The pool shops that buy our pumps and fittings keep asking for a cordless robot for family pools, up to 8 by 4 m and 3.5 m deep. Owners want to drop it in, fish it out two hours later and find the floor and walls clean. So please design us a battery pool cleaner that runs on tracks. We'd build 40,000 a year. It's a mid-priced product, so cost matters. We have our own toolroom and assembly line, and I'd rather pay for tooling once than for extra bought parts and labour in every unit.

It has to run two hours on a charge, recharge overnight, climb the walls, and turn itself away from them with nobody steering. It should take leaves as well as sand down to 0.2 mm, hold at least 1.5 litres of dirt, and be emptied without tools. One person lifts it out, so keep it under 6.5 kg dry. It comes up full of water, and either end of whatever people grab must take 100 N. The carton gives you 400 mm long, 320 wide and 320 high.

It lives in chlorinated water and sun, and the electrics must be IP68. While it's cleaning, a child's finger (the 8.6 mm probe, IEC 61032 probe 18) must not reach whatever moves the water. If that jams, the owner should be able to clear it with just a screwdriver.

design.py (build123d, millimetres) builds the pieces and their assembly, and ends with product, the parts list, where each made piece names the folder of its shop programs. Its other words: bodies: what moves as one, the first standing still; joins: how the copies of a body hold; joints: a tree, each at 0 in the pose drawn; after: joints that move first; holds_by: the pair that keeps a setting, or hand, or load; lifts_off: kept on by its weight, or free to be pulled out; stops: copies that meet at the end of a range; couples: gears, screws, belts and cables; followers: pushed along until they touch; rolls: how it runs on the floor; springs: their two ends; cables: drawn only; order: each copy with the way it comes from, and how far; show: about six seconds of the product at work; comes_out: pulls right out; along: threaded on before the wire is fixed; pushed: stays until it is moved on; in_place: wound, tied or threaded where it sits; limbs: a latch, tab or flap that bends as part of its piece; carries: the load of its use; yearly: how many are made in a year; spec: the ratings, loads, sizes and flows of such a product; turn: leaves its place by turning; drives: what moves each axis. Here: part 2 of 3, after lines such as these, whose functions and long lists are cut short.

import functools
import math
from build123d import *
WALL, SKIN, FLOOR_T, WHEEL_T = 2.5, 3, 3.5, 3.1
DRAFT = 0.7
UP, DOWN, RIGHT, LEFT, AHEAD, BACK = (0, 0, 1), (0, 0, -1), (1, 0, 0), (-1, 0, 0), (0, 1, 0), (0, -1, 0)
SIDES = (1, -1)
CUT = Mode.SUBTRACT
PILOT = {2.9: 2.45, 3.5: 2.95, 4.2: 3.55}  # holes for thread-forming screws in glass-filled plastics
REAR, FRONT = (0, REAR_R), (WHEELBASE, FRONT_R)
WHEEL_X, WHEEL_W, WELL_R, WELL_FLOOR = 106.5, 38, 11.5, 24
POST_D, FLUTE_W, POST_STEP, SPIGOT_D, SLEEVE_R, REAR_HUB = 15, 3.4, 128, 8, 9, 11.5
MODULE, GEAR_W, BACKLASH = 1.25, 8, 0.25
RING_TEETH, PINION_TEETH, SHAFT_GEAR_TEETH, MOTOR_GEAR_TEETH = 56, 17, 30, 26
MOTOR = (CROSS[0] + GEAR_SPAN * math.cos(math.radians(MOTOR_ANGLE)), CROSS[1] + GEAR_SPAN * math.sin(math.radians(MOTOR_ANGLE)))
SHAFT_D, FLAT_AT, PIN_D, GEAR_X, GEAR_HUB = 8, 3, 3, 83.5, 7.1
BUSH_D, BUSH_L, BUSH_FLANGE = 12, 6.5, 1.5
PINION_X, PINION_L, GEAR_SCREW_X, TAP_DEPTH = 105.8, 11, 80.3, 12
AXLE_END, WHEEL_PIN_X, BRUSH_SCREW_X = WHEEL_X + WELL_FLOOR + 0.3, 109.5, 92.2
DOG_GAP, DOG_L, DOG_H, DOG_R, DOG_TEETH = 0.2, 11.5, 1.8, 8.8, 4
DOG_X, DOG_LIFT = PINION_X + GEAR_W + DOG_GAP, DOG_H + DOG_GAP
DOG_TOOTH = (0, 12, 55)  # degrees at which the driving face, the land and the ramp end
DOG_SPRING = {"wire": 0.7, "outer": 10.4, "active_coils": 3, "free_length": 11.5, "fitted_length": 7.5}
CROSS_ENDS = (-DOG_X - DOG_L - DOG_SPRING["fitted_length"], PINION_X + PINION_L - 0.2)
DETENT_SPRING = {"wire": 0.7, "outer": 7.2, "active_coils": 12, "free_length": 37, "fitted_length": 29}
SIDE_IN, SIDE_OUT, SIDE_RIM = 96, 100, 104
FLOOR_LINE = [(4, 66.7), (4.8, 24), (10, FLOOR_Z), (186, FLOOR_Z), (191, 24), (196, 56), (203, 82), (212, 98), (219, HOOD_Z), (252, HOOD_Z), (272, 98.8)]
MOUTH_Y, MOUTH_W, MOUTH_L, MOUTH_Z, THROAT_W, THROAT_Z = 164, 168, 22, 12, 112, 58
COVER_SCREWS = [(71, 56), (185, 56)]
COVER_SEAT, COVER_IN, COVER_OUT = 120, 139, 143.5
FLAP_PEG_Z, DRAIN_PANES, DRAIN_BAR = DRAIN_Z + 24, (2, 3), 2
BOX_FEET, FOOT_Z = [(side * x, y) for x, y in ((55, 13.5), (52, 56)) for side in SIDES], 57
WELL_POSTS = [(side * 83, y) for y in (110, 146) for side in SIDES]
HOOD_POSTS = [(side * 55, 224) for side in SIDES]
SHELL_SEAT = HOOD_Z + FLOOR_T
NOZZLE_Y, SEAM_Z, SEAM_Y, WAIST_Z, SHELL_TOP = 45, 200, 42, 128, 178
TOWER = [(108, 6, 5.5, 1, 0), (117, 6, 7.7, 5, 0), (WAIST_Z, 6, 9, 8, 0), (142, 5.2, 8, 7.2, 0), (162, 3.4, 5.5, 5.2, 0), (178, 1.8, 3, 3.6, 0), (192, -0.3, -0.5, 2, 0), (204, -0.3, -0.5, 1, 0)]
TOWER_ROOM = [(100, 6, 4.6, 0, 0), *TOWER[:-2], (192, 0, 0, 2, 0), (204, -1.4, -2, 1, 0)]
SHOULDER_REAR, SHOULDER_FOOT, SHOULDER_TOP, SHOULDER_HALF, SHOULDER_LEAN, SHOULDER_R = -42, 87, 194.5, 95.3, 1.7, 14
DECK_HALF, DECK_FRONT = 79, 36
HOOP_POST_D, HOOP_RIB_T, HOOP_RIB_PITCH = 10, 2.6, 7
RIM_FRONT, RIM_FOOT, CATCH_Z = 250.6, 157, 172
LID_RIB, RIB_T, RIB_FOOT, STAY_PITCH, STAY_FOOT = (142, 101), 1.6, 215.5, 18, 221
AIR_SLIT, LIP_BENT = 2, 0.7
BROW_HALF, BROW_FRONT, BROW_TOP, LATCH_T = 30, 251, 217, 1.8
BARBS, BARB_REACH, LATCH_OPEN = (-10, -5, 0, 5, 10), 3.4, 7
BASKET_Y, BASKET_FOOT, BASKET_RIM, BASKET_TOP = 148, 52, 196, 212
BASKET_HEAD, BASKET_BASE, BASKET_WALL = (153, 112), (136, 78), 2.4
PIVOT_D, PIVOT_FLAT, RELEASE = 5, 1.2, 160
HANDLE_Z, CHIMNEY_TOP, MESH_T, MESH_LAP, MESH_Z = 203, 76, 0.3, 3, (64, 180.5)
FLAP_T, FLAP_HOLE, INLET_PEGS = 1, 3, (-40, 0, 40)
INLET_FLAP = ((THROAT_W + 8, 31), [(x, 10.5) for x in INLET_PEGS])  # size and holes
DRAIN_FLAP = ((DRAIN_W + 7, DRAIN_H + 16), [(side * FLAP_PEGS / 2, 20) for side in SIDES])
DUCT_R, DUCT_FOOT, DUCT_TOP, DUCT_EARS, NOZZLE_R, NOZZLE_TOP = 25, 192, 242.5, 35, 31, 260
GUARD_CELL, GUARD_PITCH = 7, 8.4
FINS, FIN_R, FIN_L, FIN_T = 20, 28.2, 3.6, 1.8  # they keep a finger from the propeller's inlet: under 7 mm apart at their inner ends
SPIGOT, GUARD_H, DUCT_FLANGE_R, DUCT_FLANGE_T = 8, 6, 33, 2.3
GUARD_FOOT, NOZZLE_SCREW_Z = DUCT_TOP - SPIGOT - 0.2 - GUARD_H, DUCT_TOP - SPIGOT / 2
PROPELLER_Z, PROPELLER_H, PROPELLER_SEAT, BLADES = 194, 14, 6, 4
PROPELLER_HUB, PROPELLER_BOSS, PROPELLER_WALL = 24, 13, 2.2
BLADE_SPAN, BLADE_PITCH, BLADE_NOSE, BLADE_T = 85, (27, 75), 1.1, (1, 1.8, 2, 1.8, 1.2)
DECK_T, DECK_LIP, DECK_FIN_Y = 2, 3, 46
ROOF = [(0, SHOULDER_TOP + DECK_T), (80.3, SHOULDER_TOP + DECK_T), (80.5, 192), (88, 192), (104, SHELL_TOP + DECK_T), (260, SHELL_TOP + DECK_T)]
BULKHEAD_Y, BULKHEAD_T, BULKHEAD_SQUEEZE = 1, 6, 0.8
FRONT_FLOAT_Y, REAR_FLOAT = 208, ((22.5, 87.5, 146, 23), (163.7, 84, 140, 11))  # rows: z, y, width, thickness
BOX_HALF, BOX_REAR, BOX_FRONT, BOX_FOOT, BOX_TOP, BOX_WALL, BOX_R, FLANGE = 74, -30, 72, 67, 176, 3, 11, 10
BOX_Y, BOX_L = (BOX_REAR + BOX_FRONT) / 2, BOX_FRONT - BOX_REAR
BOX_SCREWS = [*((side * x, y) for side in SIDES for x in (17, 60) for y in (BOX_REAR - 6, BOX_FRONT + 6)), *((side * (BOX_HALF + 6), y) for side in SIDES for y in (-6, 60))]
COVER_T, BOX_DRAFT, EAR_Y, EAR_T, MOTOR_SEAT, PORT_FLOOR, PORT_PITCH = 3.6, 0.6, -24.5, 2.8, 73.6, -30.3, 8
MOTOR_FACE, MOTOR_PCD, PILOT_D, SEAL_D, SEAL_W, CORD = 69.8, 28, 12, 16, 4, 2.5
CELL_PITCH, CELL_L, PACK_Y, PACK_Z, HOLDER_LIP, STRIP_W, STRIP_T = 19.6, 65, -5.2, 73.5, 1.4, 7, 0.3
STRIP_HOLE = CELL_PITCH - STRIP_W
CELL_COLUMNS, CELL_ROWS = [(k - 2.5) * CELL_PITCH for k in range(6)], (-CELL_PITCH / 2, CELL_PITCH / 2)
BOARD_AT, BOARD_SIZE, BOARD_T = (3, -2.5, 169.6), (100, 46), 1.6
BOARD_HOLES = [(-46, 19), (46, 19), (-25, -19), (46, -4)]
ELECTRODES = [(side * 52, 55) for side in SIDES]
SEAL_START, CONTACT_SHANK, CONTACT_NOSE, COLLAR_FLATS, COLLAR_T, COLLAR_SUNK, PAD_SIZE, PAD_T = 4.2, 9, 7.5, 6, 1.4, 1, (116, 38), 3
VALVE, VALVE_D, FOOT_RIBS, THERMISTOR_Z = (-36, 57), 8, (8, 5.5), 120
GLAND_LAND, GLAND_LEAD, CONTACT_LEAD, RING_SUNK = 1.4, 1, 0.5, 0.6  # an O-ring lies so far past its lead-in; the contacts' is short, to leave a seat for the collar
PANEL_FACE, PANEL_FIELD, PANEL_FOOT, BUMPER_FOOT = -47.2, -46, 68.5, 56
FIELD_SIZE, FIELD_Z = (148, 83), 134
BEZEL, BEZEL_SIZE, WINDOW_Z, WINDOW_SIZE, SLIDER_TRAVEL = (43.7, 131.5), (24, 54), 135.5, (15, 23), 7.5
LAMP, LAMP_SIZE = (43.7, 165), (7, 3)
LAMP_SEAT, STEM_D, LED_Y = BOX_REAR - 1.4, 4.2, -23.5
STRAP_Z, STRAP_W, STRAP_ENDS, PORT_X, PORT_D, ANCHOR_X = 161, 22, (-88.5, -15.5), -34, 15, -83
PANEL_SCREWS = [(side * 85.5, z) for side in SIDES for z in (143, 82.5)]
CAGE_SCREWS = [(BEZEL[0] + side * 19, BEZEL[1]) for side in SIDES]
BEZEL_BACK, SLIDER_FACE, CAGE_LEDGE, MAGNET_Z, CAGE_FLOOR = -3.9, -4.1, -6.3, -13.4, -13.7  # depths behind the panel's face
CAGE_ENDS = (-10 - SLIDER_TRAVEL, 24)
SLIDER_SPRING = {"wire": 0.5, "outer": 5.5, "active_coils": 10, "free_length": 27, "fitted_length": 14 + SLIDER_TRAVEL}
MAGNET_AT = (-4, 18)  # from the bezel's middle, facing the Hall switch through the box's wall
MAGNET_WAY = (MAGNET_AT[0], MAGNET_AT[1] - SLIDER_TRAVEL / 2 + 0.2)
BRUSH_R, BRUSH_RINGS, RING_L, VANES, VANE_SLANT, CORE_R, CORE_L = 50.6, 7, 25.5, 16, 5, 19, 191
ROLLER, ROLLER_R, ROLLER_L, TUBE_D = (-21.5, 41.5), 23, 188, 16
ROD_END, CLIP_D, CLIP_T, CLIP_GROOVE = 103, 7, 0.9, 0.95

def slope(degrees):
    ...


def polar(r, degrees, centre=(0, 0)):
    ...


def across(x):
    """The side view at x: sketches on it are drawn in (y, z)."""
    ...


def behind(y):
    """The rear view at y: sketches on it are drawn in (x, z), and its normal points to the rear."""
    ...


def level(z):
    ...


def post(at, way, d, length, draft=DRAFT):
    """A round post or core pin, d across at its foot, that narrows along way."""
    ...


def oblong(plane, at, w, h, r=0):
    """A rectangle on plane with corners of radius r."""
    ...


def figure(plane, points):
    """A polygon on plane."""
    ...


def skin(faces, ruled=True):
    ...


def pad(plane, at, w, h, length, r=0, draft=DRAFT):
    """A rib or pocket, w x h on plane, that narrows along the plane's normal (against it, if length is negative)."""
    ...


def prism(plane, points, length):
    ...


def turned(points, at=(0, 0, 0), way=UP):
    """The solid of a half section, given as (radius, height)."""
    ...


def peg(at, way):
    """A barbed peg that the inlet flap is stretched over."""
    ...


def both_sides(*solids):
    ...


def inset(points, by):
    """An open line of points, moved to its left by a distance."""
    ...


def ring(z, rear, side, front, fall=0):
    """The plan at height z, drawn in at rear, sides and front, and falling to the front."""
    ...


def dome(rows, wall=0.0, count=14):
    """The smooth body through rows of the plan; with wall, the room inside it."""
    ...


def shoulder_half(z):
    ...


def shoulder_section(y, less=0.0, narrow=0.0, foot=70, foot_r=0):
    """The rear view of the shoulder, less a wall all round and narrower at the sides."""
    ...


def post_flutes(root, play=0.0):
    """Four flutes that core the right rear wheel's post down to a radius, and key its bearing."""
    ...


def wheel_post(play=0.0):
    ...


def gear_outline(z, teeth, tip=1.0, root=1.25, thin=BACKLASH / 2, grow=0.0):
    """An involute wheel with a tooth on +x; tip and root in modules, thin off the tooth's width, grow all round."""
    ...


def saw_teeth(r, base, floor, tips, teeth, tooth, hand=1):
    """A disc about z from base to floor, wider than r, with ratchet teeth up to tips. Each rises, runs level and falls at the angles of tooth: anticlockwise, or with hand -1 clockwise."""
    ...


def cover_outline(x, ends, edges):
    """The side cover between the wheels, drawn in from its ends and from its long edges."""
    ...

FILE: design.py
def make_right_cover():
    scoop = [figure(across(COVER_OUT + 0.2), [(66, 15), (190, 17), (180, 38), (108, 40)]), figure(across(COVER_OUT - 1.3), [(92, 26), (176, 27), (172, 31), (112, 32)])]
    with BuildPart() as cover:
        add(skin([cover_outline(COVER_IN, 0, 0), cover_outline(COVER_IN + 2.2, 0.2, 0.1), cover_outline(COVER_OUT - 0.5, 5, 1), cover_outline(COVER_OUT, 9, 2.2)]))
        add(skin([cover_outline(COVER_IN - 0.5, 4, 2.2), cover_outline(COVER_OUT - 2.8, 8.5, 2.8)]), mode=CUT)
        add(skin(scoop), mode=CUT)
        add([post((COVER_OUT - 2, *at), LEFT, 10.4, COVER_OUT - 2 - COVER_SEAT) for at in COVER_SCREWS])
        add([pad(across(COVER_OUT - 2), at, w, h, -16, draft=0.55) for at, w, h in (((126, 19), 150, 1.9), ((128, 87), 158, 1.9), ((100, 53), 1.9, 68), ((156, 53), 1.9, 68))])
        add(pad(across(COVER_OUT - 2), (128, FLAP_PEG_Z), 56, 2.1, SIDE_OUT + 5.3 - COVER_OUT, draft=0.55))  # keeps the drain flaps on their pegs
        add([post((COVER_OUT, *at), LEFT, 6.6, COVER_OUT - COVER_SEAT - 2) for at in COVER_SCREWS], mode=CUT)
        add([post((COVER_SEAT, *at), RIGHT, 3.2, 3, 0) for at in COVER_SCREWS], mode=CUT)
    return cover.part


def make_left_cover():
    with BuildPart() as cover:
        add(mirror(make_right_cover(), about=Plane.YZ, mode=Mode.PRIVATE))
    return cover.part


def make_brush_ring():
    """One of the rings of the brush, about z."""
    root, long = CORE_R + WALL, RING_L - 1.4
    vane = skin([figure(across(r), [(-t / 2 - 0.13, z), (t / 2 + 0.13, z), (t / 2 - 0.13, z + long), (0.13 - t / 2, z + long)])
                 for r, t, z in ((root - 1, 2.4, 0), (root + 2, 2.3, 0), (BRUSH_R, 1.6, VANE_SLANT))])
    with BuildPart() as rings:
        with PolarLocations(0, VANES, 180 / VANES):
            add(vane)
        add(post((0, 0, 0), UP, 2 * BRUSH_R - 0.1, 2 * RING_L, 0.55), mode=Mode.INTERSECT)
        add(post((0, 0, 0), UP, 2 * root + 0.4, RING_L, 0.55))
        add(post((0, 0, 0), UP, 2 * CORE_R + 0.7, RING_L, 0.55), mode=CUT)
        with PolarLocations(0, 2, 90):
            add(pad(level(RING_L), (CORE_R - 0.2, 0), 3.6, 3.8, -RING_L, draft=0.55))  # keys
    return rings.part


# ---------------------------------------------------------------- rear panel and its fittings

def pillow(wall=0.0):
    """The panel's cushioned body; with wall, the room behind it."""
    rows = [(SHOULDER_REAR + 2.5 + bool(wall), 0, 0), (SHOULDER_REAR - 0.8, 0.1, 0), (-44.4, 1.6, 0.8), (-46.2, 7.5, 5), (PANEL_FACE, 14, 12)]
    if wall:
        rows = [(y + wall * back, edge + wall * inward, foot + wall * inward) for (y, edge, foot), back, inward in zip(rows, (0, 0.5, 0.85, 1, 1), (0.7, 0.75, 0.55, 0.3, 0.3))]
    return skin([shoulder_section(y, SKIN + 0.3 + edge, foot=PANEL_FOOT + foot + edge / 3, foot_r=12 - edge / 3) for y, edge, foot in rows])


def panel_lean(x):
    """The y of the panel's face at x, at the height of the strap."""
    edge = shoulder_half(STRAP_Z) - SKIN - 0.3 - abs(x)
    return -44.4 - (edge - 1.6) * 1.8 / 5.9 if edge < 7.5 else max(-46.2 - (edge - 7.5) / 6.5, PANEL_FACE)


def make_panel():
    w, h = FIELD_SIZE
    with BuildPart() as panel:
        add(pillow())
        add(pillow(WALL), mode=CUT)
        add(pad(behind(PANEL_FIELD + WALL), (0, FIELD_Z), w + 1, h + 1, 1.7, 7, -40))
        add(pad(behind(PANEL_FIELD), (0, FIELD_Z), w - 3, h - 3, 1.6, 5, -48), mode=CUT)
        add(pad(behind(PANEL_FACE + 1), (0, 179.3), 34, 5, 2.1, 2.4, 25))
        # bosses for the box and the slider's cage
        ends = [(x, EAR_Y - (0 if z > 100 else WALL), z) for x, z in PANEL_SCREWS]
        add([post(at, BACK, 6, at[1] - PANEL_FIELD - 2, -1) for at in ends])
        add([post((x, PANEL_FIELD + 2, z), AHEAD, 6.4, 1.6 - CAGE_LEDGE) for x, z in CAGE_SCREWS])
        add([post(at, BACK, 2.45, 13, 0.8) for at in ends], mode=CUT)
        add([post((x, PANEL_FIELD + 1.6, z), AHEAD, 2.3, 9, 0) for x, z in CAGE_SCREWS], mode=CUT)
        add(panel_holes(), mode=CUT)
    return panel.part


def panel_holes():
    start = behind(PANEL_FIELD + 5)
    return [pad(start, BEZEL, BEZEL_SIZE[0] + 0.5, BEZEL_SIZE[1] + 0.5, 8, 9.2), pad(start, LAMP, LAMP_SIZE[0] + 0.5, LAMP_SIZE[1] + 0.5, 8, 1.2),
            post((PORT_X, PANEL_FIELD + 5, STRAP_Z), BACK, PORT_D + 1.2, 8, 0), post((ANCHOR_X, PANEL_FIELD + 6, STRAP_Z), BACK, 4, 9, 0)]


def bumper_band(wall=0.0):
    rear = SHOULDER_REAR - 1.6 + wall
    return skin([oblong(behind(y), (0, 72), 2 * (SHOULDER_HALF - less - wall), 60) for y, less in ((rear, 2.2 - wall / 1.7), (rear + 2 - wall / 2, 0.3), (-20 + wall, 0))])


def make_bumper():
    with BuildPart() as bumper:
        add(bumper_band())
        add(bumper_band(WALL), mode=CUT)
        add(prism(across(-100), [(-50, BUMPER_FOOT), (-41, BUMPER_FOOT), (-30, 66), (-19, 67), (-19, SHOULDER_FOOT - 0.4), (-50, SHOULDER_FOOT)], 200), mode=Mode.INTERSECT)
        add(skin([shoulder_section(y, SKIN + less, foot=PANEL_FOOT - 0.3 + less, foot_r=12.3) for y, less in ((-46, 0), (-39, 0.1))]), mode=CUT)
        # ears that the panel's lower screws clamp
        add([pad(behind(EAR_Y), (x + math.copysign(1.8, x), z), 13, 7.6, WALL, draft=0) for x, z in PANEL_SCREWS if z < 100])
        add(both_sides(prism(level(PANEL_SCREWS[1][1] - 3.8), [(SHOULDER_HALF - 3.1, EAR_Y), (SHOULDER_HALF - 2.9, -42), (SHOULDER_HALF - 1.4, -42), (SHOULDER_HALF - 1.4, EAR_Y)], 7.6)))
        add([post((x, EAR_Y, z), BACK, 3.3, 3, 0) for x, z in PANEL_SCREWS if z < 100], mode=CUT)
    return bumper.part


def make_bezel():
    """About its own middle, with its face up and the panel's face on z = 0."""
    window = (0, WINDOW_Z - BEZEL[1])
    with BuildPart() as bezel:
        add(pad(level(-WALL), (0, 0), *BEZEL_SIZE, WALL + 0.4, 9))
        chamfer(bezel.edges().group_by(Axis.Z)[-1], 0.4)
        add(pad(level(-WALL), (0, 0), BEZEL_SIZE[0] + 3.4, BEZEL_SIZE[1] + 3.4, BEZEL_BACK + WALL, 10, 0))
        add(pad(level(BEZEL_BACK), window, WINDOW_SIZE[0] - 1, WINDOW_SIZE[1] - 1, 4.6, 6.5, -10), mode=CUT)
    return bezel.part


def make_slider():
    """In the bezel's frame, at the top of its travel."""
    face, middle = SLIDER_FACE, WINDOW_Z - BEZEL[1]
    with BuildPart() as slider:
        add(pad(level(face), (0, middle + 3), 18, 34, -2, 2, 0))
        with BuildSketch(level(face)):
            SlotArc(Edge.make_three_point_arc(*(polar(7.5, angle, (0, middle + 6)) for angle in (232, 270, 308))), 2.2)
        extrude(amount=6, taper=3)
        # magnet cup, which the cage's floor closes, and the seat of the return spring
        add(post((*MAGNET_AT, face - 2), DOWN, 9, face - 2 - MAGNET_Z))
        add([post((*MAGNET_AT, MAGNET_Z), UP, 6.2, 3, 0), post((*MAGNET_AT, MAGNET_Z), UP, 4.6, face - 2 - MAGNET_Z)], mode=CUT)
        add(pad(level(face - 2), (0, middle + 1), 5.6, 2, -6))
    return slider.part


def make_cap():
    """The strap with the plug that closes the charging port."""
    left, right = STRAP_ENDS
    stations = (left, -82.5, -77.5)
    inner = [(x, panel_lean(x) - 0.05) for x in stations] + [(-75, PANEL_FACE - 0.05), (right, PANEL_FACE - 0.05)]
    outer = [(right, PANEL_FACE - 2), (-77.5, PANEL_FACE - 2), (left, panel_lean(left) - 2.6)]
    with BuildPart() as cap:
        add(prism(level(STRAP_Z - STRAP_W / 2), inner + outer, STRAP_W))
        add(pad(behind(-40), ((left + right) / 2, STRAP_Z), right - left - 0.1, STRAP_W - 0.1, 12, 3, 1.5), mode=Mode.INTERSECT)
        add([pad(behind(PANEL_FACE - 1.8), (right - 4.8 - 4.2 * k, STRAP_Z), 2.8, 17, 0.9, 1.3, 20) for k in range(3)])
        # hollow plug and anchor stud
        add(turned([(6.3, -1), (7.5, -1), (7.3, 6), (7.7, 7), (7.7, 8), (7.2, 9.5), (6.4, 9.5)], (PORT_X, PANEL_FACE, STRAP_Z), AHEAD))
        add(turned([(0, 0), (2, 0), (2, 4.7), (2.45, 4.9), (1.5, 7), (0, 7)], (ANCHOR_X, PANEL_FACE, STRAP_Z), AHEAD))
    return cap.part


# ---------------------------------------------------------------- pump outlet and basket

def hood(wall=0.0):
    """The nozzle's hood: a tube whose front leans to the rear; with wall, the way through it."""
    rows = ((DUCT_TOP - SPIGOT, 0, 27.5), (DUCT_TOP + 4, -1, 27), (DUCT_TOP + 11, -6.5, 25), (NOZZLE_TOP + 1, -14, 21))
    leaning = Solid.make_loft([Wire.make_circle(r - 0.8 * wall, Plane((0, y, z))) for z, y, r in rows], ruled=True)
    return leaning & post((0, 0, DUCT_TOP - (SPIGOT if wall else 0)), UP, 2 * (DUCT_R + 1.4 - wall), 30)


def nozzle_mouth():
    """The slanted plane of the nozzle's opening."""
    return Plane((0, -26, DUCT_TOP + 3.6), x_dir=RIGHT, z_dir=(0, -13.7, 31))


def nozzle_moulding():
    foot = DUCT_TOP - SPIGOT
    with BuildPart() as vanes:
        add([pad(level(foot), (side * 3.8, 0), 1.6, 70, 32, draft=-DRAFT) for side in SIDES])
        add(pad(level(foot), (0, DUCT_R - 8), 7, 3.4, 26, draft=-0.6))  # a web that takes the screw
    with BuildPart() as nozzle:
        add(hood())
        split(bisect_by=nozzle_mouth(), keep=Keep.BOTTOM)
        add(turned([(0, -SPIGOT), (DUCT_R + 0.3, -SPIGOT), (DUCT_R + 0.7, 0.6 - SPIGOT), (DUCT_R + 0.8, 0), (NOZZLE_R, 0), (NOZZLE_R - 0.1, 1.8), (NOZZLE_R - 1.2, 2.8), (0, 2.8)], (0, 0, DUCT_TOP)))
        add(hood(2.9) - vanes.part, mode=CUT)
    return nozzle.part


def make_nozzle():
    """With the lid open, one screw frees it and the guard, and the propeller can be reached and lifted out."""
    with BuildPart() as nozzle:
        add(nozzle_moulding())
        add(post((0, DUCT_R + 2, NOZZLE_SCREW_Z), BACK, 2.3, 14, 0), mode=CUT)
    return nozzle.part


def basket_size(z, less=0.0):
    share = (z - BASKET_FOOT) / (BASKET_RIM - BASKET_FOOT)
    return [base + (head - base) * share - 2 * less for base, head in zip(BASKET_BASE, BASKET_HEAD)]


def basket_body(wall=0.0):
    rows = [(z, *basket_size(z, wall)) for z in (BASKET_FOOT + wall, BASKET_RIM)]
    rows.append((BASKET_TOP + bool(wall), *(size + (0.4 if wall else -0.4) for size in rows[1][1:])))
    return skin([oblong(level(z), (0, BASKET_Y), w, l, 7 - wall) for z, w, l in rows])


def mesh_wall(axis, side):
    """The inner face of a basket wall as a plane: x runs level, y up the wall from the mesh's lower edge, z inward."""
    way = Vector(*((side, 0, 0) if axis == 0 else (0, side, 0)))
    foot, head = (Vector(0, BASKET_Y, z) + way * basket_size(z, BASKET_WALL)[axis] / 2 for z in MESH_Z)
    level_way = Vector(-way.Y, way.X, 0) * -1
    return Plane(foot, x_dir=level_way, z_dir=level_way.cross(head - foot))


def mesh_seat(axis, side):
    """Where a mesh panel lies: flush in the wall, as the frame is moulded onto it."""
    return mesh_wall(axis, side).offset(-MESH_T).location


def mesh_panels():
    return [mesh_seat(axis, side) * panel for axis, panel in enumerate((make_side_mesh(), make_end_mesh())) for side in SIDES]


def mesh_outline(axis, less=0.0):
    """A mesh panel on its wall; less the lap, it is the window."""
    low, high = (basket_size(z, BASKET_WALL)[1 - axis] / 2 - 5.5 - less for z in MESH_Z)
    height = MESH_Z[1] - MESH_Z[0]
    return [(-low, less), (low, less), (high, height - less), (-high, height - less)]


def basket_windows(axis, side, depth=4):
    """The windows of one wall, cut level from its inner face: two at the ends, one at the sides."""
    (_, foot), (low, _), (high, head), _ = mesh_outline(axis, MESH_LAP)
    panes = [[(way * MESH_LAP, foot), (way * low, foot), (way * high, head), (way * MESH_LAP, head)] for way in SIDES] if axis else [mesh_outline(axis, MESH_LAP)]
    return [Solid.extrude(figure(mesh_wall(axis, side), pane), Vector(AHEAD if axis else RIGHT) * side * depth) for pane in panes]


def keyhole(depth=6):
    """The handle's right bearing: its flatted pin passes the slot only at one angle, leaning to the rear."""
    start = BASKET_HEAD[0] / 2 - BASKET_WALL - 0.3
    slot = pad(across(start), (BASKET_Y + (PIVOT_FLAT - PIVOT_D / 2) / 2, HANDLE_Z + 6), PIVOT_D / 2 + PIVOT_FLAT + 0.3, 12, depth, draft=0)
    return slot.rotate(Axis((0, BASKET_Y, HANDLE_Z), RIGHT), RELEASE - 180) + post((start, BASKET_Y, HANDLE_Z), RIGHT, PIVOT_D + 0.3, depth, 0)


def make_basket():
    head_w, head_l = BASKET_HEAD
    with BuildPart() as basket:
        add(basket_body())
        add(pad(level(BASKET_RIM + WALL), (0, BASKET_Y), head_w + 19.6, head_l + 21.6, -6, 15, -1))
        add(pad(level(BASKET_RIM), (0, BASKET_Y), head_w + 15.5, head_l + 17.5, -4, 13, -4) - basket_body(), mode=CUT)
        add(basket_body(BASKET_WALL), mode=CUT)
        add([pane for axis in (0, 1) for side in SIDES for pane in basket_windows(axis, side)], mode=CUT)
        add(mesh_panels(), mode=CUT)
        add(both_sides(keyhole()), mode=CUT)
        # chimney over the throat, with a sill and pegs for its flap
        add(pad(level(BASKET_FOOT + 1), (0, MOUTH_Y), THROAT_W + 11.6, MOUTH_L + 8.6, CHIMNEY_TOP - BASKET_FOOT - 1, 1))
        add(pad(level(BASKET_FOOT), (0, MOUTH_Y), THROAT_W + 7, MOUTH_L + 4, CHIMNEY_TOP - BASKET_FOOT - 2), mode=CUT)
        add(pad(level(BASKET_FOOT), (0, MOUTH_Y), THROAT_W + 12, MOUTH_L + 9, 2.6, draft=45), mode=CUT)  # room for the lip to bend up
        add(pad(level(CHIMNEY_TOP), (0, MOUTH_Y - 1.5), THROAT_W, MOUTH_L - 3, -3, draft=0), mode=CUT)
        add([peg((x, MOUTH_Y + 12, CHIMNEY_TOP - 0.5), UP) for x in INLET_PEGS])
    return basket.part


def make_basket_lip():
    """Drawn bent up, as the throat holds it. It is moulded flat in 30 Shore A, 0.6 thick round an opening of 117 x 24, and the water in the chimney presses it on."""
    foot = level(BASKET_FOOT - 1.6)
    with BuildPart() as lip:
        add(pad(foot, (0, MOUTH_Y), THROAT_W + 18, MOUTH_L + 15, 1.6, 3, 0))
        add(pad(foot, (0, MOUTH_Y), THROAT_W + 12, MOUTH_L + 9, 1.6, draft=0), mode=CUT)
        add(pad(foot, (0, MOUTH_Y), THROAT_W + 13, MOUTH_L + 10, 2.5, draft=45) - pad(foot, (0, MOUTH_Y), THROAT_W + 11.3, MOUTH_L + 8.3, 2.5, draft=45))
    return lip.part


def make_handle():
    """The basket's bail, folded forward."""
    half, reach, foot = BASKET_HEAD[0] / 2 + 1.2, BASKET_HEAD[1] / 2 + 4, BASKET_RIM + WALL
    high = 2 * (HANDLE_Z - foot)
    with BuildPart() as handle:
        add(pad(level(foot), (0, BASKET_Y), 2 * half + 7, 2 * reach + 7, high, 13))
        add(pad(level(foot), (0, BASKET_Y + reach + 3), 62, 16, 2.6, 6))
        add(pad(level(foot), (0, BASKET_Y), 2 * half, 2 * reach, high, 9.5, -DRAFT), mode=CUT)
        split(bisect_by=behind(BASKET_Y), keep=Keep.BOTTOM)
        add(both_sides(post((half + 0.2, BASKET_Y, HANDLE_Z), RIGHT, high - 0.2, 3.1, 0), post((half + 1, BASKET_Y, HANDLE_Z), LEFT, PIVOT_D, 4.8, 0)))
        add(pad(behind(BASKET_Y - PIVOT_FLAT), (0, HANDLE_Z), 2 * half, high, 3, draft=0), mode=CUT)
    return handle.part

def make_latch():
    """A springy plate on the lid's brow; its barbs hook under the hoop's rim."""
    top, foot, tip = BROW_TOP - 4, CATCH_Z - 10.5, RIM_FRONT - BARB_REACH
    with BuildPart() as barbs:  # a flat catch face, a ramp that draws the lid down onto the ledge, and a 30 degree lead-in
        add(prism(across(-12), [(BROW_FRONT + 1, CATCH_Z + 0.02), (tip + 1.8, CATCH_Z - 0.03), (tip, CATCH_Z - 0.85), (tip, CATCH_Z - 1.5), (BROW_FRONT + 1, foot + 0.6)], 24))
        add(Compound([pad(behind(BROW_FRONT + 1), (x, CATCH_Z - 5), 1.5, 14, 6, 0, 1) for x in BARBS]), mode=Mode.INTERSECT)
    with BuildPart() as latch:
        add(pad(behind(BROW_FRONT + 0.5), (0, (top + foot) / 2), 2 * BROW_HALF - 10, top - foot, -LATCH_T, 6, 12))
        add(pad(behind(BROW_FRONT + 1), (0, top - 7.5), 2 * BROW_HALF - 16, 11, 0.85, 3))
        add(barbs.part)
    return latch.part


def duct_moulding():
    with BuildPart() as duct:
        add(post((0, 0, DUCT_FOOT), UP, 2 * DUCT_R + 7.4, DUCT_TOP - DUCT_FOOT))
        # a flange that the deck lies on, its ears, and the seat of guard and nozzle
        add([post((0, 0, DUCT_FOOT), UP, 2 * DUCT_FLANGE_R, DUCT_FLANGE_T), pad(level(DUCT_FOOT), (0, 0), 2 * DUCT_EARS + 10, 11, DUCT_FLANGE_T, 4.5)])
        add(post((0, 0, DUCT_FOOT), UP, 2 * DUCT_R + 1, GUARD_FOOT - DUCT_FOOT, 0.8), mode=CUT)
        add(post((0, 0, DUCT_TOP), DOWN, 2 * DUCT_R + 1.9, DUCT_TOP - GUARD_FOOT), mode=CUT)
        add(post((0, 0, DUCT_FOOT), UP, 2 * DUCT_R + 2.4, 1, 45), mode=CUT)
        add([post((side * DUCT_EARS, 0, DUCT_FOOT), UP, 3.3, 4, 0) for side in SIDES], mode=CUT)
        add(pad(level(GUARD_FOOT), (0, -DUCT_R - 0.8), 2.4, 1.5, GUARD_H))  # keys the guard
    return duct.part


def make_duct():
    with BuildPart() as duct:
        add(duct_moulding())
        add(post((0, DUCT_R, NOZZLE_SCREW_Z), AHEAD, 3.2, 5, 0), mode=CUT)
    return duct.part


def make_guard():
    """A honeycomb that keeps a child's finger (8.6 mm, IEC 61032 probe 18) from the propeller; it lies in the duct, under the nozzle."""
    centres = [(GUARD_PITCH * i * math.sqrt(3) / 2, GUARD_PITCH * (j + i / 2)) for i in range(-3, 4) for j in range(-3, 4)]
    with BuildPart() as cells:
        with BuildSketch():
            with Locations([(x, y) for x, y in centres if math.hypot(x, y) < DUCT_R + 0.5 and y > -DUCT_R]):
                RegularPolygon(GUARD_CELL / 2, 6, major_radius=False)
        extrude(amount=GUARD_H, taper=-0.6)
        add(post((0, 0, 0), UP, 2 * DUCT_R - 2.4, GUARD_H, -1.5), mode=Mode.INTERSECT)
    with BuildPart() as guard:
        add(post((0, 0, 0), UP, 2 * DUCT_R + 1.2, GUARD_H, 2))
        add(cells.part, mode=CUT)
        add(pad(Plane.XY, (0, -DUCT_R - 1), 2.9, 2.4, GUARD_H, draft=-1), mode=CUT)
    return guard.part


def flat_bore(foot, top, play=0.1):
    """A bore for the 8 mm shafts with their flat, which faces +x."""
    return post((0, 0, foot), UP, SHAFT_D + play, top - foot, 0) - pad(level(foot), (FLAT_AT + 2 + play / 2, 0), 4, 10, top - foot, draft=0)


def blade_stations():
    """Along a blade from nose to tail: degrees behind the nose, height of its middle, and thickness."""
    first, last = BLADE_PITCH
    shares = [k / (len(BLADE_T) - 1) for k in range(len(BLADE_T))]
    return [(BLADE_SPAN * s, BLADE_NOSE + BLADE_SPAN / 360 * s * (first + (last - first) * s / 2), t) for s, t in zip(shares, BLADE_T)]


def blade_section(angle, foot, top, reach=DUCT_R + 1):
    """An upright rectangle from within the hub's wall outward, so many degrees clockwise from +x."""
    root = (PROPELLER_HUB - PROPELLER_WALL) / 2
    return figure(Plane.XZ.rotated((0, 0, -angle)), [(root, foot), (reach, foot), (reach, top), (root, top)])


def make_propeller():
    blade = skin([blade_section(angle, z - t / 2, z + t / 2) for angle, z, t in blade_stations()], ruled=False)
    hollow = PROPELLER_H - PROPELLER_WALL
    with BuildPart() as propeller:
        with PolarLocations(0, BLADES):
            add(blade)
        add(post((0, 0, 0), UP, 2 * DUCT_R - 1, PROPELLER_H, 0), mode=Mode.INTERSECT)
        add(post((0, 0, 0), UP, PROPELLER_HUB, PROPELLER_H, 0.55))
        add(post((0, 0, 0), UP, PROPELLER_HUB - 2 * PROPELLER_WALL, hollow) - post((0, 0, 0), UP, PROPELLER_BOSS, hollow, -DRAFT), mode=CUT)
        add([post((0, 0, 0), UP, SHAFT_D + 0.7, PROPELLER_SEAT, 2), flat_bore(PROPELLER_SEAT, PROPELLER_H)], mode=CUT)
    return propeller.part


def make_end_mesh():
    with BuildPart() as mesh:
        extrude(figure(Plane.XY, mesh_outline(1)), MESH_T, dir=UP)
    return mesh.part


def make_side_mesh():
    with BuildPart() as mesh:
        extrude(figure(Plane.XY, mesh_outline(0)), MESH_T, dir=UP)
    return mesh.part


def flap(size, pegs):
    """A non-return flap of sheet; its holes stretch over pegs."""
    with BuildPart() as sheet:
        extrude(oblong(Plane.XY, (0, 0), *size, 3), FLAP_T, dir=UP)
        with Locations(*pegs):
            Hole(FLAP_HOLE / 2)
    return sheet.part


def make_inlet_flap():
    return flap(*INLET_FLAP)


def make_drain_flap():
    return flap(*DRAIN_FLAP)


def seal_section():
    """Outward and up from the outer edge of the lid's rib: a channel that grips the rib, and a lip that the basket's rim bends up."""
    tip = BASKET_TOP - LIP_BENT - RIB_FOOT
    return [(-RIB_T - 1.3, -1.5), (0, -1.5), (4.2, tip), (4.9, tip + 0.9), (1.5, -0.6), (1.4, 3), (-0.1, 3), (-0.1, 0), (0.1 - RIB_T, 0), (0.1 - RIB_T, 3), (-RIB_T - 1.2, 3)]


def round_rib(section):
    """A section swept round the foot of the lid's rib."""
    with BuildPart() as loop:
        sweep(figure(Plane.XZ, [(LID_RIB[0] / 2 + out, z) for out, z in section]), path=oblong(Plane.XY, (0, 0), *LID_RIB, 3).outer_wire())
    return loop.part


def make_lid_seal():
    """Drawn as moulded, in 30 Shore A. Its lip follows a rim that stands 0.7 mm high or low, and the suction presses it on."""
    return round_rib(seal_section())


def make_cage():
    """Guides the slider and holds its spring, in the bezel's frame."""
    rim, ledge, floor, (low, high) = BEZEL_BACK, CAGE_LEDGE, CAGE_FLOOR, CAGE_ENDS
    ears = [(x - BEZEL[0], 0) for x, _ in CAGE_SCREWS]
    with BuildPart() as cage:
        add(pad(level(rim), (0, (low + high) / 2), 22.4, high - low + 4, ledge - 1.8 - rim, 3))
        add(pad(level(ledge), (0, 0), 48, 11, -1.8, 5))
        add([pad(level(ledge), (0, (low + high) / 2), 9.8, high - low + 3.6, floor - 1.8 - ledge, 2), pad(level(ledge), MAGNET_WAY, 13.4, SLIDER_TRAVEL + 13.8, floor - 1.8 - ledge, 2)])
        add([post((*at, ledge), DOWN, 10, 6.1) for at in ears])
        add(pad(level(rim), (0, (low + high) / 2), 18.5, high - low, ledge - rim, 1, 0), mode=CUT)
        add([pad(level(ledge), (0, (low + high) / 2), 6.3, high - low, floor - ledge), pad(level(ledge), MAGNET_WAY, 9.8, SLIDER_TRAVEL + 10.2, floor - ledge)], mode=CUT)
        add([*(post((*at, ledge), DOWN, 6.8, 3.6) for at in ears), *(post((*at, ledge), DOWN, 3.3, 8, 0) for at in ears)], mode=CUT)
    return cage.part


def coil(sizes):
    """A compression spring at its fitted length."""
    with BuildPart() as spring:
        add(post((0, 0, 0), UP, sizes["outer"], sizes["fitted_length"], 0))
        add(post((0, 0, 0), UP, sizes["outer"] - 2 * sizes["wire"], sizes["fitted_length"], 0), mode=CUT)
    return spring.part


def make_spring():
    """Returns the slider."""
    return coil(SLIDER_SPRING)


def make_light_pipe():
    """From the lamps on the board to the panel's face; z points to the rear from its seat on the box. An O-ring seals its stem, and the panel traps its shoulder."""
    w, h = LAMP_SIZE
    shoulder_at, mirror_at = LAMP_SEAT - PANEL_FIELD - WALL - 0.2, LAMP_SEAT - LED_Y
    with BuildPart() as pipe:
        add(pad(level(LAMP_SEAT - PANEL_FIELD + 0.3), (0, 0), w, h, -3, 1.2, -0.55))
        # shoulder, flange and stem, whose slanted end turns the light that falls on its flat
        add([pad(level(shoulder_at), (0, 0), w + 3, h + 1, -shoulder_at, 1.5, -0.55), post((0, 0, 0), UP, STEM_D + 7, 1.8, 2)])
        add(post((0, 0, 0), DOWN, STEM_D, 1 - mirror_at, 0))
        add(prism(across(-3), [(3, mirror_at - 3), (-3, mirror_at - 3), (-3, mirror_at + 3)], 6), mode=CUT)
        add(prism(across(-3), [(1.5, mirror_at - 2), (1.5, mirror_at + 2), (3, mirror_at + 3.5), (3, mirror_at - 2)], 6), mode=CUT)
    return pipe.part


# ---------------------------------------------------------------- the suction chamber's walls and the floats

def shell_plan(z, less):
    """The outline of the shell's upper edge, less a margin, at height z."""
    _, rear, side, front, _ = next(row for row in TOWER if row[0] == SHELL_TOP)
    return ring(z, rear + less, side + less, front + less)


def under_roof(wall=0.0):
    line = inset(ROOF, -wall)
    return prism(across(-110), [*line, (line[-1][0], 160), (line[0][0], 160)], 220)


def behind_fin(wall=0.0):
    return prism(across(-110), [(-20, 160), (DECK_FIN_Y + 0.8 - wall, 160), (DECK_FIN_Y - wall, 200), (-20, 200)], 220)


def deck_room():
    return Solid.make_loft([shell_plan(SHELL_TOP - DECK_LIP - 1, 5.2), shell_plan(SEAM_Z, 5.7)], True) & under_roof(DECK_T)


def make_deck():
    """Closes the top of the shell round basket and duct, so that the pump draws through the mouth; it also braces the hoop's posts."""
    foot, top = SHELL_TOP - DECK_LIP, ROOF[0][1]
    with BuildPart() as rear:  # lies on the shell's own deck, and meets its walls with two fins
        add(pad(level(SHOULDER_TOP), (0, 20), 220, 56, DECK_T, draft=0))
        add(both_sides(pad(level(foot), (100, DECK_FIN_Y), 15.6, 10, top - foot, draft=0) - behind_fin(DECK_T)))
        add(behind_fin(), mode=Mode.INTERSECT)
        add(dome(TOWER_ROOM, SKIN + 0.3), mode=Mode.INTERSECT)
        add(pad(level(SHOULDER_TOP), (0, 0), 2 * DECK_HALF - 4, 2 * DECK_FRONT - 4, DECK_T, draft=0) - post((0, NOZZLE_Y, SHOULDER_TOP), UP, 2 * DUCT_FLANGE_R + 9, DECK_T, 0), mode=CUT)
    with BuildPart() as deck:
        add([Solid.make_loft([shell_plan(z, less), shell_plan(SHELL_TOP, 3.35)], True) for z, less in ((foot, 3.8), (SEAM_Z, 3.7))])
        add(Solid.extrude(Face(shell_plan(SHELL_TOP, 0)), Vector(0, 0, DECK_T)).split(behind(SEAM_Y + 22.3), Keep.BOTTOM))
        add(under_roof() - behind_fin(DECK_T), mode=Mode.INTERSECT)
        add(deck_room(), mode=CUT)
        add(rear.part)
        add([post((x, y, SHELL_TOP), UP, HOOP_POST_D + 0.2, 7, -DRAFT) for x, y in WELL_POSTS + HOOD_POSTS], mode=CUT)
        add(skin([oblong(level(z), (0, BASKET_Y), *basket_size(z, -0.3), 7.3) for z in (foot, BASKET_RIM)]), mode=CUT)
        add([post((0, NOZZLE_Y, SHOULDER_TOP), UP, 2 * NOZZLE_R + 1, DECK_T, 0), pad(level(SHOULDER_TOP), (0, NOZZLE_Y), 2 * DUCT_EARS + 7, 7, DECK_T, 3, 0)], mode=CUT)
    return deck.part


def make_bulkhead():
    """A foam saddle over the sealed box that closes the rear of the suction chamber; drawn in rear view."""
    wall, foot, flange = SKIN - BULKHEAD_SQUEEZE, FLOOR_LINE[0][1] - 0.4, BOX_HALF + FLANGE - 0.2
    top, cover = SHOULDER_TOP - wall, BOX_TOP + COVER_T - 0.1
    outside = [(SIDE_IN + BULKHEAD_SQUEEZE, foot), (SIDE_IN + BULKHEAD_SQUEEZE, SHOULDER_FOOT), *((shoulder_half(z) - wall, z) for z in (SHOULDER_FOOT, top))]
    inside = [(BOX_HALF - 4, cover + 5.9), (BOX_HALF - 4, cover), (flange, cover), (flange, BOX_TOP - 3.8), (BOX_HALF - 0.1, BOX_TOP - 3.8), (BOX_HALF - box_wall(foot) - 0.1, foot)]
    mirrored = lambda points: [(-x, z) for x, z in points[::-1]]
    with BuildPart() as bulkhead:
        with BuildSketch() as outline:
            Polygon(*outside, *mirrored(outside), *mirrored(inside), *inside, align=None)
            fillet(outline.vertices().group_by(Axis.Y)[-1], SHOULDER_R - wall)
        extrude(amount=BULKHEAD_T)
    return bulkhead.part


def make_front_float():
    """Stands on the brush's hood, round the hoop's front posts and under the deck's lip."""
    foot, top = WAIST_Z + 1.5, SHELL_TOP - DECK_LIP - 0.2
    with BuildPart() as block:
        add(Solid.make_loft([shell_plan(foot, 9.6), shell_plan(top, 4.3)], True))
        add(pad(level(foot), (0, FRONT_FLOAT_Y + 20), 220, 40, top - foot, draft=-1), mode=Mode.INTERSECT)
        add(pad(level(foot), (0, FRONT_FLOAT_Y + 11.5), 94, 22, SHELL_SEAT - foot, 4, 1))
        add([pad(level(foot), (x, y + 10), HOOP_POST_D + 1.4, HOOP_POST_D + 21.4, top - foot, 4.8, 0.6) for x, y in HOOD_POSTS], mode=CUT)
    return block.part


def make_rear_float():
    """Stands between box and basket, under the box's flange, with its foot over two of the box's posts."""
    floor = REAR_FLOAT[0][0]
    with BuildPart() as block:
        add(skin([oblong(level(z), (0, y), w, t, 4) for z, y, w, t in REAR_FLOAT]))
        add(pad(level(floor), (0, 63), 130, 40, 20, 6, 2))
        add([post((x, y, floor), UP, 13.8, 21, -1) for x, y in BOX_FEET[2:]], mode=CUT)
    return block.part


# ---------------------------------------------------------------- gears, shafts and bearings

def spur_gear(teeth, hub):
    """A gear on z = 0, cored from below between its hub and its rim."""
    rim = MODULE * (teeth / 2 - 1.25) - 1.7
    with BuildPart() as gear:
        add(skin([gear_outline(0, teeth, grow=-0.08), gear_outline(GEAR_W, teeth)]))
        add(turned([(hub, 0), (rim, 0), (rim - 0.1, GEAR_W - 2.6), (hub + 0.1, GEAR_W - 2.6)]), mode=CUT)
    return gear.part


def make_pinion():
    with BuildPart() as pinion:
        add(spur_gear(PINION_TEETH, 5.6))
        add(post((0, 0, GEAR_W), UP, 14, PINION_L - GEAR_W))
        add(flat_bore(0, PINION_L), mode=CUT)
    return pinion.part


def dog_teeth(base, floor, tips, hand):
    """The face teeth of the steering clutch."""
    return saw_teeth(DOG_R, base, floor, tips, DOG_TEETH, DOG_TOOTH, hand) & turned([(4.5, base), (DOG_R, base), (DOG_R - 0.1, 2 * tips - floor), (4.6, 2 * tips - floor)])


def make_clutch_pinion():
    with BuildPart() as pinion:
        add(spur_gear(PINION_TEETH, 5.6))
        add(dog_teeth(GEAR_W - 1, GEAR_W, GEAR_W + DOG_H, 1))
        Hole(SHAFT_D / 2 + 0.1)
    return pinion.part


def make_dog():
    """Slides on the shaft's flat and rests on its shoulder: it drives the pinion forward, and in reverse its ramps lift it over the pinion's teeth."""
    with BuildPart() as dog:
        add(turned([(0, DOG_H), (DOG_R + 0.2, DOG_H), (DOG_R + 0.2, DOG_H + 3), (7, DOG_H + 3), (6.9, DOG_L), (0, DOG_L)]))
        add(dog_teeth(DOG_H + 1, DOG_H, 0, -1))
        add(flat_bore(0, DOG_L, 0.2), mode=CUT)
    return dog.part


def make_dog_spring():
    return coil(DOG_SPRING)


def make_detent_spring():
    return coil(DETENT_SPRING)


def make_motor_gear():
    with BuildPart() as gear:
        add(spur_gear(MOTOR_GEAR_TEETH, 6.4))
        add(flat_bore(0, GEAR_W), mode=CUT)
    return gear.part


def make_shaft_gear():
    slot = GEAR_SCREW_X + PIN_D / 2 + 0.1 - GEAR_X
    with BuildPart() as gear:
        add(spur_gear(SHAFT_GEAR_TEETH, GEAR_HUB))
        add([post((0, 0, 0), DOWN, 2 * GEAR_HUB, 6), post((0, 0, GEAR_W), UP, 13, SIDE_IN - 0.3 - GEAR_X - GEAR_W)])
        Hole(SHAFT_D / 2 + 0.05)
        add(post((0, 0, -1), DOWN, SHAFT_D + 0.4, 6, -2), mode=CUT)
        add(pad(level(slot), (0, 0), 20, PIN_D + 0.1, -6, draft=-DRAFT), mode=CUT)
    return gear.part


def make_bush():
    """A floating bush, held in by the hub, gear or wall beside its flange, which stands on z = 0."""
    bore, out = SHAFT_D / 2 + 0.1, BUSH_D / 2 - 0.08
    with BuildPart() as bush:
        add(turned([(bore, -BUSH_L), (out - 0.4, -BUSH_L), (out, 0.8 - BUSH_L), (out, 0), (8, 0), (8, BUSH_FLANGE), (bore + 0.4, BUSH_FLANGE), (bore, BUSH_FLANGE - 0.4)]))
    return bush.part


def make_sleeve():
    """The bearing of a rear wheel, in the wheel's frame. The post's flutes key it; the screw's washer seats on the post and only keeps it on."""
    foot, web = SIDE_RIM + 0.2 - WHEEL_X, POST_STEP + WALL - WHEEL_X
    with BuildPart() as sleeve:
        add(turned([(0, foot), (SLEEVE_R - 0.3, foot), (SLEEVE_R, foot + 0.6), (SLEEVE_R + 0.25, WELL_FLOOR + 0.3), (WELL_R - 0.5, WELL_FLOOR + 0.3), (WELL_R - 0.6, WELL_FLOOR + 2.4),
                    (6.7, WELL_FLOOR + 2.8), (6.3, web), (0, web)]))
        add(on_axle(WHEEL_X, REAR).inverse() * (wheel_post(0.15) - [key.translate((6, 0, 0)) for key in post_flutes(5.8, 0.2)]), mode=CUT)
        add(post((0, 0, foot), UP, POST_D + 0.9, 0.6, 40), mode=CUT)
        Hole(SPIGOT_D / 2 + 0.15)
    return sleeve.part


def shaft(start, end):
    """Bright stainless bar along z, chamfered, with an M4 hole in each end."""
    with BuildPart() as bar:
        add(post((0, 0, start), UP, SHAFT_D, end - start, 0))
        chamfer(bar.edges().filter_by(GeomType.CIRCLE), 0.5)
        hole = [(0, 0), (2, 0), (2, TAP_DEPTH), (1.65, TAP_DEPTH), (1.65, TAP_DEPTH + 2), (0, TAP_DEPTH + 3)]
        add([turned(hole, (0, 0, start), UP), turned(hole, (0, 0, end), DOWN)], mode=CUT)
    return bar.part


def make_cross_shaft():
    with BuildPart() as cross:
        add(shaft(*CROSS_ENDS))
        add([pad(level(z), (FLAT_AT + 2, 0), 4, 10, end - z, draft=0) for z, end in zip((-DOG_X - DOG_H, PINION_X), CROSS_ENDS)], mode=CUT)
        add(post((0, -5, GEAR_SCREW_X), AHEAD, PIN_D, 10, 0), mode=CUT)
    return cross.part


def make_front_axle():
    with BuildPart() as axle:
        add(shaft(-AXLE_END, AXLE_END))
        add([post((-5, 0, z), RIGHT, PIN_D, 10, 0) for z in (WHEEL_PIN_X, BRUSH_SCREW_X, -BRUSH_SCREW_X)], mode=CUT)
    return axle.part


def make_roller_rod():
    r, groove = SHAFT_D / 2, SIDE_OUT + 0.2
    half = [(r, groove), (CLIP_D / 2, groove), (CLIP_D / 2, groove + CLIP_GROOVE), (r, groove + CLIP_GROOVE), (r, ROD_END - 0.5), (r - 0.5, ROD_END), (0, ROD_END)]
    with BuildPart() as rod:
        add(turned([*half, *((x, -z) for x, z in half[::-1])]))
        add(pad(level(-SIDE_IN), (FLAT_AT + 2, 0), 4, 10, -10, draft=0), mode=CUT)
    return rod.part


def core_section():
    """The brush core: a tube with two keyways, on four spokes round a hub."""
    with BuildSketch() as section:
        Circle(CORE_R)
        Circle(CORE_R - 2.8, mode=CUT)
        Circle(SHAFT_D / 2 + 2.8)
        with PolarLocations(CORE_R / 2 + 1, 4, 45):
            Rectangle(CORE_R - 6, 2.4)
        with PolarLocations(CORE_R - 3, 2, 90):
            Rectangle(3.4, 8.8)
        with PolarLocations(CORE_R, 2, 90):
            Rectangle(4.4, 4, mode=CUT)
        Circle(SHAFT_D / 2 + 0.1, mode=CUT)
    return section.sketch.face()


def make_brush_core():
    with BuildPart() as core:
        extrude(core_section(), CORE_L / 2, both=True)
        add([post((-CORE_R - 1, 0, side * BRUSH_SCREW_X), RIGHT, PIN_D + 0.1, 2 * CORE_R + 2, 0) for side in SIDES], mode=CUT)
    return core.part


def tube(outside, inside):
    with BuildPart() as length:
        Cylinder(outside / 2, ROLLER_L)
        Hole(inside / 2)
    return length.part


def make_roller_tube():
    return tube(TUBE_D, BUSH_D)


def make_roller():
    return tube(2 * ROLLER_R, TUBE_D)


# ---------------------------------------------------------------- sealed box

def box_wall(z):
    """How far the box's walls stand in at height z."""
    return (BOX_TOP - z) * slope(BOX_DRAFT)


def box_plan(z, more):
    return oblong(level(z), (0, BOX_Y), 2 * (BOX_HALF + more), BOX_L + 2 * more, BOX_R + more)


def motor_screws(centre):
    return [polar(MOTOR_PCD / 2, 45 + 90 * k, centre) for k in range(4)]


def seal_seat(at, way):
    """The bore for a motor's pilot and, beyond it, for two lip seals; at lies on the motor's face."""
    start = SEAL_START
    return turned([(0, -1), (PILOT_D / 2 + 0.1, -1), (PILOT_D / 2 + 0.1, start), (SEAL_D / 2, start), (SEAL_D / 2, start + 2 * SEAL_W), (SEAL_D / 2 + 0.4, start + 2 * SEAL_W + 0.7), (0, start + 2 * SEAL_W + 0.7)], at, way)


def gland(at, way, d, lead_in=GLAND_LEAD):
    """The hole for a stem d across, with a 20 degree lead-in to the recess that squeezes its 1.5 mm O-ring by a fifth."""
    bore, hole, floor = d / 2 + 1.16, d / 2 + 0.1, lead_in + GLAND_LAND
    return turned([(0, 0), (bore + lead_in * slope(20), 0), (bore, lead_in), (bore, floor), (hole, floor), (hole, 5), (0, 5)], at, way)


def hexagon(plane, flats, length):
    """A hexagonal prism with two corners on the plane's x."""
    return prism(plane, [polar(flats / math.sqrt(3), 60 * k) for k in range(6)], length)


def contact_seat(at, out, corner):
    """The gland of a contact pin, and the pocket that keeps its collar from turning."""
    return [gland(at, -Vector(out), PIN_D, CONTACT_LEAD), hexagon(Plane(at, x_dir=corner, z_dir=out), COLLAR_FLATS + 0.15, COLLAR_SUNK + 0.1)]


def make_box():
    floor = BOX_FOOT + BOX_WALL
    with BuildPart() as box:
        add(skin([box_plan(BOX_FOOT, -box_wall(BOX_FOOT)), box_plan(BOX_TOP, 0)]))
        fillet(box.edges().group_by(Axis.Z)[0], 3.5)
        add(skin([box_plan(BOX_TOP - 4, -1), box_plan(BOX_TOP - 3.7, FLANGE - 0.1), box_plan(BOX_TOP, FLANGE)]))
        add([post((x, y, BOX_TOP - 3), DOWN, 6.8, 9) for x, y in BOX_SCREWS])
        add([post((x, y, BOX_FOOT + 1), DOWN, 9, BOX_FOOT + 1 - FOOT_Z) for x, y in BOX_FEET])
        # ribs under the floor carry the feet's load out to the walls; the lengthwise ones clear the cross shaft
        (rear_x, rear_y), (front_x, front_y) = BOX_FEET[::2]
        add([pad(level(floor - 1), (0, y), 2 * BOX_HALF - 5, 2.6, BOX_FOOT - FOOT_RIBS[0] - floor + 1) for y in (rear_y, front_y)])
        add([pad(level(floor - 1), (side * (rear_x + front_x) / 2, (rear_y + BOX_FRONT - 2.5) / 2), 2.6, BOX_FRONT - 2.5 - rear_y, BOX_FOOT - FOOT_RIBS[1] - floor + 1) for side in SIDES])
        add([pad(level(BOX_TOP - 3), (x, y), 3, 11, -95) for x, y in ((0, BOX_REAR + 1), (0, BOX_FRONT - 1), (38, BOX_FRONT - 1), (-38, BOX_FRONT - 1))])
        # seats of the drive shaft's seals and the light pipe, charging socket, and ears for the rear panel
        add(post((LAMP[0], BOX_REAR + 1, LAMP[1]), BACK, STEM_D + 6.4, BOX_REAR + 1 - LAMP_SEAT))
        add([post((MOTOR_FACE + 2, *MOTOR), RIGHT, 20.4, SEAL_START + 2 * SEAL_W - 1.3), *(post((MOTOR_FACE + 2, *at), RIGHT, 8.4, MOTOR_SEAT - MOTOR_FACE - 2) for at in motor_screws(MOTOR))])
        add(post((PORT_X, BOX_REAR + 1, STRAP_Z), BACK, PORT_D + 4.2, BOX_REAR + 1 - PANEL_FIELD - WALL - 0.3))
        add([pad(across(math.copysign(70, x)), (EAR_Y + EAR_T / 2, z), EAR_T + 0.3, 10, math.copysign(19.5, x), draft=0.55) for x, z in PANEL_SCREWS])
        add(skin([box_plan(floor, -BOX_WALL - box_wall(floor)), box_plan(BOX_TOP, -BOX_WALL)]), mode=CUT)
        add(skin([box_plan(BOX_TOP - 1.95, 1.6), box_plan(BOX_TOP, 1.65)]) - skin([box_plan(BOX_TOP - 1.95, -1.7), box_plan(BOX_TOP, -1.75)]), mode=CUT)
        # pads for the gearbox's face, and a fence round the battery
        add([pad(level(floor - 1), (MOTOR_FACE + 1, y), 2, 7, z + 4.5 - floor, draft=0) for y, z in motor_screws(MOTOR)[:2]])
        add([pad(level(floor - 1), (0, PACK_Y + CELL_PITCH + 2), 110, 1.8, 9), *(pad(level(floor - 1), (side * (3 * CELL_PITCH + 2), PACK_Y), 1.8, 30, 13) for side in SIDES)])
        add([*(post((x, y, BOX_TOP), DOWN, PILOT[2.9], 13, 0) for x, y in BOX_SCREWS), *(post((x, y, FOOT_Z), UP, PILOT[3.5], 10.2, 0) for x, y in BOX_FEET)], mode=CUT)
        add([seal_seat((MOTOR_FACE, *MOTOR), RIGHT), *(post((MOTOR_FACE - 1, *at), RIGHT, 3.2, 6, 0) for at in motor_screws(MOTOR))], mode=CUT)
        add(post((PORT_X, PORT_FLOOR - COLLAR_SUNK, STRAP_Z), BACK, PORT_D - 0.2, 14, -0.55), mode=CUT)
        add(pad(behind(PORT_FLOOR + 0.5), (PORT_X, STRAP_Z - 7), 2, 3, 6))  # keys the charger's plug
        add([cut for side in SIDES for cut in contact_seat((PORT_X + side * PORT_PITCH / 2, PORT_FLOOR, STRAP_Z), BACK, DOWN)], mode=CUT)
        add(gland((LAMP[0], LAMP_SEAT, LAMP[1]), AHEAD, STEM_D), mode=CUT)
        # a rib keeps the two charging terminals apart
        add(skin([oblong(level(z), (PORT_X, BOX_REAR + BOX_WALL + box_wall(z)), w, 1.8) for z, w in ((floor - 1, 3), (STRAP_Z - 4, 1.4))]))
        add([pad(behind(EAR_Y - 1), (x + math.copysign(3.4, x), z), 10, 3.2, -5, 1.5, 0) for x, z in PANEL_SCREWS], mode=CUT)
    return box.part


def board_screws():
    return [(BOARD_AT[0] - x, BOARD_AT[1] + y) for x, y in BOARD_HOLES]


def make_box_cover():
    top, pack_top = BOX_TOP + COVER_T, PACK_Z + CELL_L + HOLDER_LIP
    with BuildPart() as cover:
        add(skin([box_plan(BOX_TOP, FLANGE), box_plan(top, FLANGE - 0.1)]))
        add(skin([box_plan(BOX_TOP - 2, -BOX_WALL - 0.7), box_plan(BOX_TOP, -BOX_WALL - 0.3)]) - skin([box_plan(BOX_TOP - 2, -BOX_WALL - 2), box_plan(BOX_TOP, -BOX_WALL - 2.2)]))
        add([pad(level(top - 1), (0, y), 140, 2, 7) for y in (-14, BULKHEAD_Y, 24)])
        add([pad(level(top - 1), (x, 5), 2, 40, 7) for x in (-69, -30, 10, 69)])
        add(post((0, NOZZLE_Y, top - 1), UP, 20.4, BOX_TOP + SEAL_START + 2 * SEAL_W + 1.7 - top))
        add([post((side * DUCT_EARS, NOZZLE_Y, top - 1), UP, 7, DUCT_FOOT - top + 1) for side in SIDES])
        add([pad(Plane((0, NOZZLE_Y, top - 1), x_dir=(*polar(1, 360 * k / FINS), 0)), (FIN_R, 0), FIN_L, FIN_T, DUCT_FOOT - 0.2 - top + 1) for k in range(FINS)])
        add([post((x, y, top + 1.5), DOWN, 6.2, top + 1.5 - BOX_TOP - 1, -3) for x, y in board_screws()])
        add([post((x, y, BOX_TOP + 1), DOWN, 6.4, BOX_TOP + 1 - BOARD_AT[2]) for x, y in board_screws()])
        add([pad(level(BOX_TOP + 1), (side * 57, PACK_Y), 2.4, 34, pack_top - BOX_TOP - 1, draft=0.55) for side in SIDES])  # hold the battery down
        add([post((x, y, BOX_TOP), UP, 3.3, 4, 0) for x, y in BOX_SCREWS], mode=CUT)
        add([seal_seat((0, NOZZLE_Y, BOX_TOP), UP), *(post((x, y, BOX_TOP), UP, 3.2, 4, 0) for x, y in motor_screws((0, NOZZLE_Y)))], mode=CUT)
        add([post((side * DUCT_EARS, NOZZLE_Y, DUCT_FOOT), DOWN, PILOT[2.9], 13, 0) for side in SIDES], mode=CUT)
        add([post((x, y, BOARD_AT[2]), UP, PILOT[2.9], 8.8, 0) for x, y in board_screws()], mode=CUT)
        add([post((x, y, top), UP, COLLAR_FLATS + 4.4, COLLAR_SUNK) for x, y in ELECTRODES])
        add([gland((*VALVE, top), DOWN, VALVE_D), *(cut for x, y in ELECTRODES for cut in contact_seat((x, y, top), UP, BACK))], mode=CUT)
    return cover.part

def make_contact_pin():
    """A charging pin or water electrode: nose, hexagonal collar on z = 0, and M3 shank."""
    r = PIN_D / 2
    with BuildPart() as pin:
        add(turned([(0, -CONTACT_SHANK), (r, -CONTACT_SHANK), (r, CONTACT_NOSE - 0.5), (r - 0.5, CONTACT_NOSE), (0, CONTACT_NOSE)]))
        add(hexagon(Plane.XY, COLLAR_FLATS, COLLAR_T))
    return pin.part


def make_cell_holder():
    """Twelve pockets; the ends of the cells lie on z = 0, and the strips in the slots of its floor."""
    cells = [(x, y) for x in CELL_COLUMNS for y in CELL_ROWS]
    with BuildPart() as holder:
        add([post((x, y, -HOLDER_LIP), UP, CELL_PITCH + 1.6, HOLDER_LIP + 7, -DRAFT) for x, y in cells])
        add([post((x, y, 0), UP, 18.5, 8, -DRAFT) for x, y in cells], mode=CUT)
        add([post((x, y, 0), DOWN, 13.5, 2, 0) for x, y in cells], mode=CUT)
        add([pad(level(0), (0, y), 130, STRIP_W + 0.6, -2, draft=0) for y in CELL_ROWS], mode=CUT)
        add([pad(level(0), (x, 0), STRIP_W + 0.6, CELL_PITCH, -2, draft=0) for x in CELL_COLUMNS], mode=CUT)
    return holder.part


def make_bridge_strip():
    with BuildPart() as strip:
        extrude(oblong(Plane.XY, (0, 0), CELL_PITCH + STRIP_W, CELL_PITCH + STRIP_W, 1), STRIP_T, dir=UP)
        extrude(oblong(Plane.XY, (0, 0), STRIP_HOLE, STRIP_HOLE, 1), STRIP_T, dir=UP, mode=CUT)
    return strip.part


def make_end_strip():
    with BuildPart() as strip:
        extrude(oblong(Plane.XY, (0, 0), STRIP_W, CELL_PITCH + STRIP_W, 1), STRIP_T, dir=UP)
    return strip.part


def make_pack_pad():
    with BuildPart() as cushion:
        extrude(oblong(Plane.XY, (0, 0), *PAD_SIZE, 4), PAD_T, dir=UP)
    return cushion.part


def make_board():
    with BuildPart() as board:
        extrude(oblong(Plane.XY, (0, 0), *BOARD_SIZE, 2), BOARD_T, dir=UP)
        with Locations(*BOARD_HOLES):
            Hole(1.6)
    return board.part


# ---------------------------------------------------------------- bought parts

def revolved(points):
    with BuildPart() as part:
        add(turned(points))
    return part.part


def make_tapping_screw(d, length):
    head, high = 1.9 * d, 0.83 * d
    return revolved([(0, -length), (0.1 * d, -length), (d / 2, 0.8 * d - length), (d / 2, 0), (head / 2, 0), (head / 2, 0.55 * high), (head / 3, high), (0, high)])
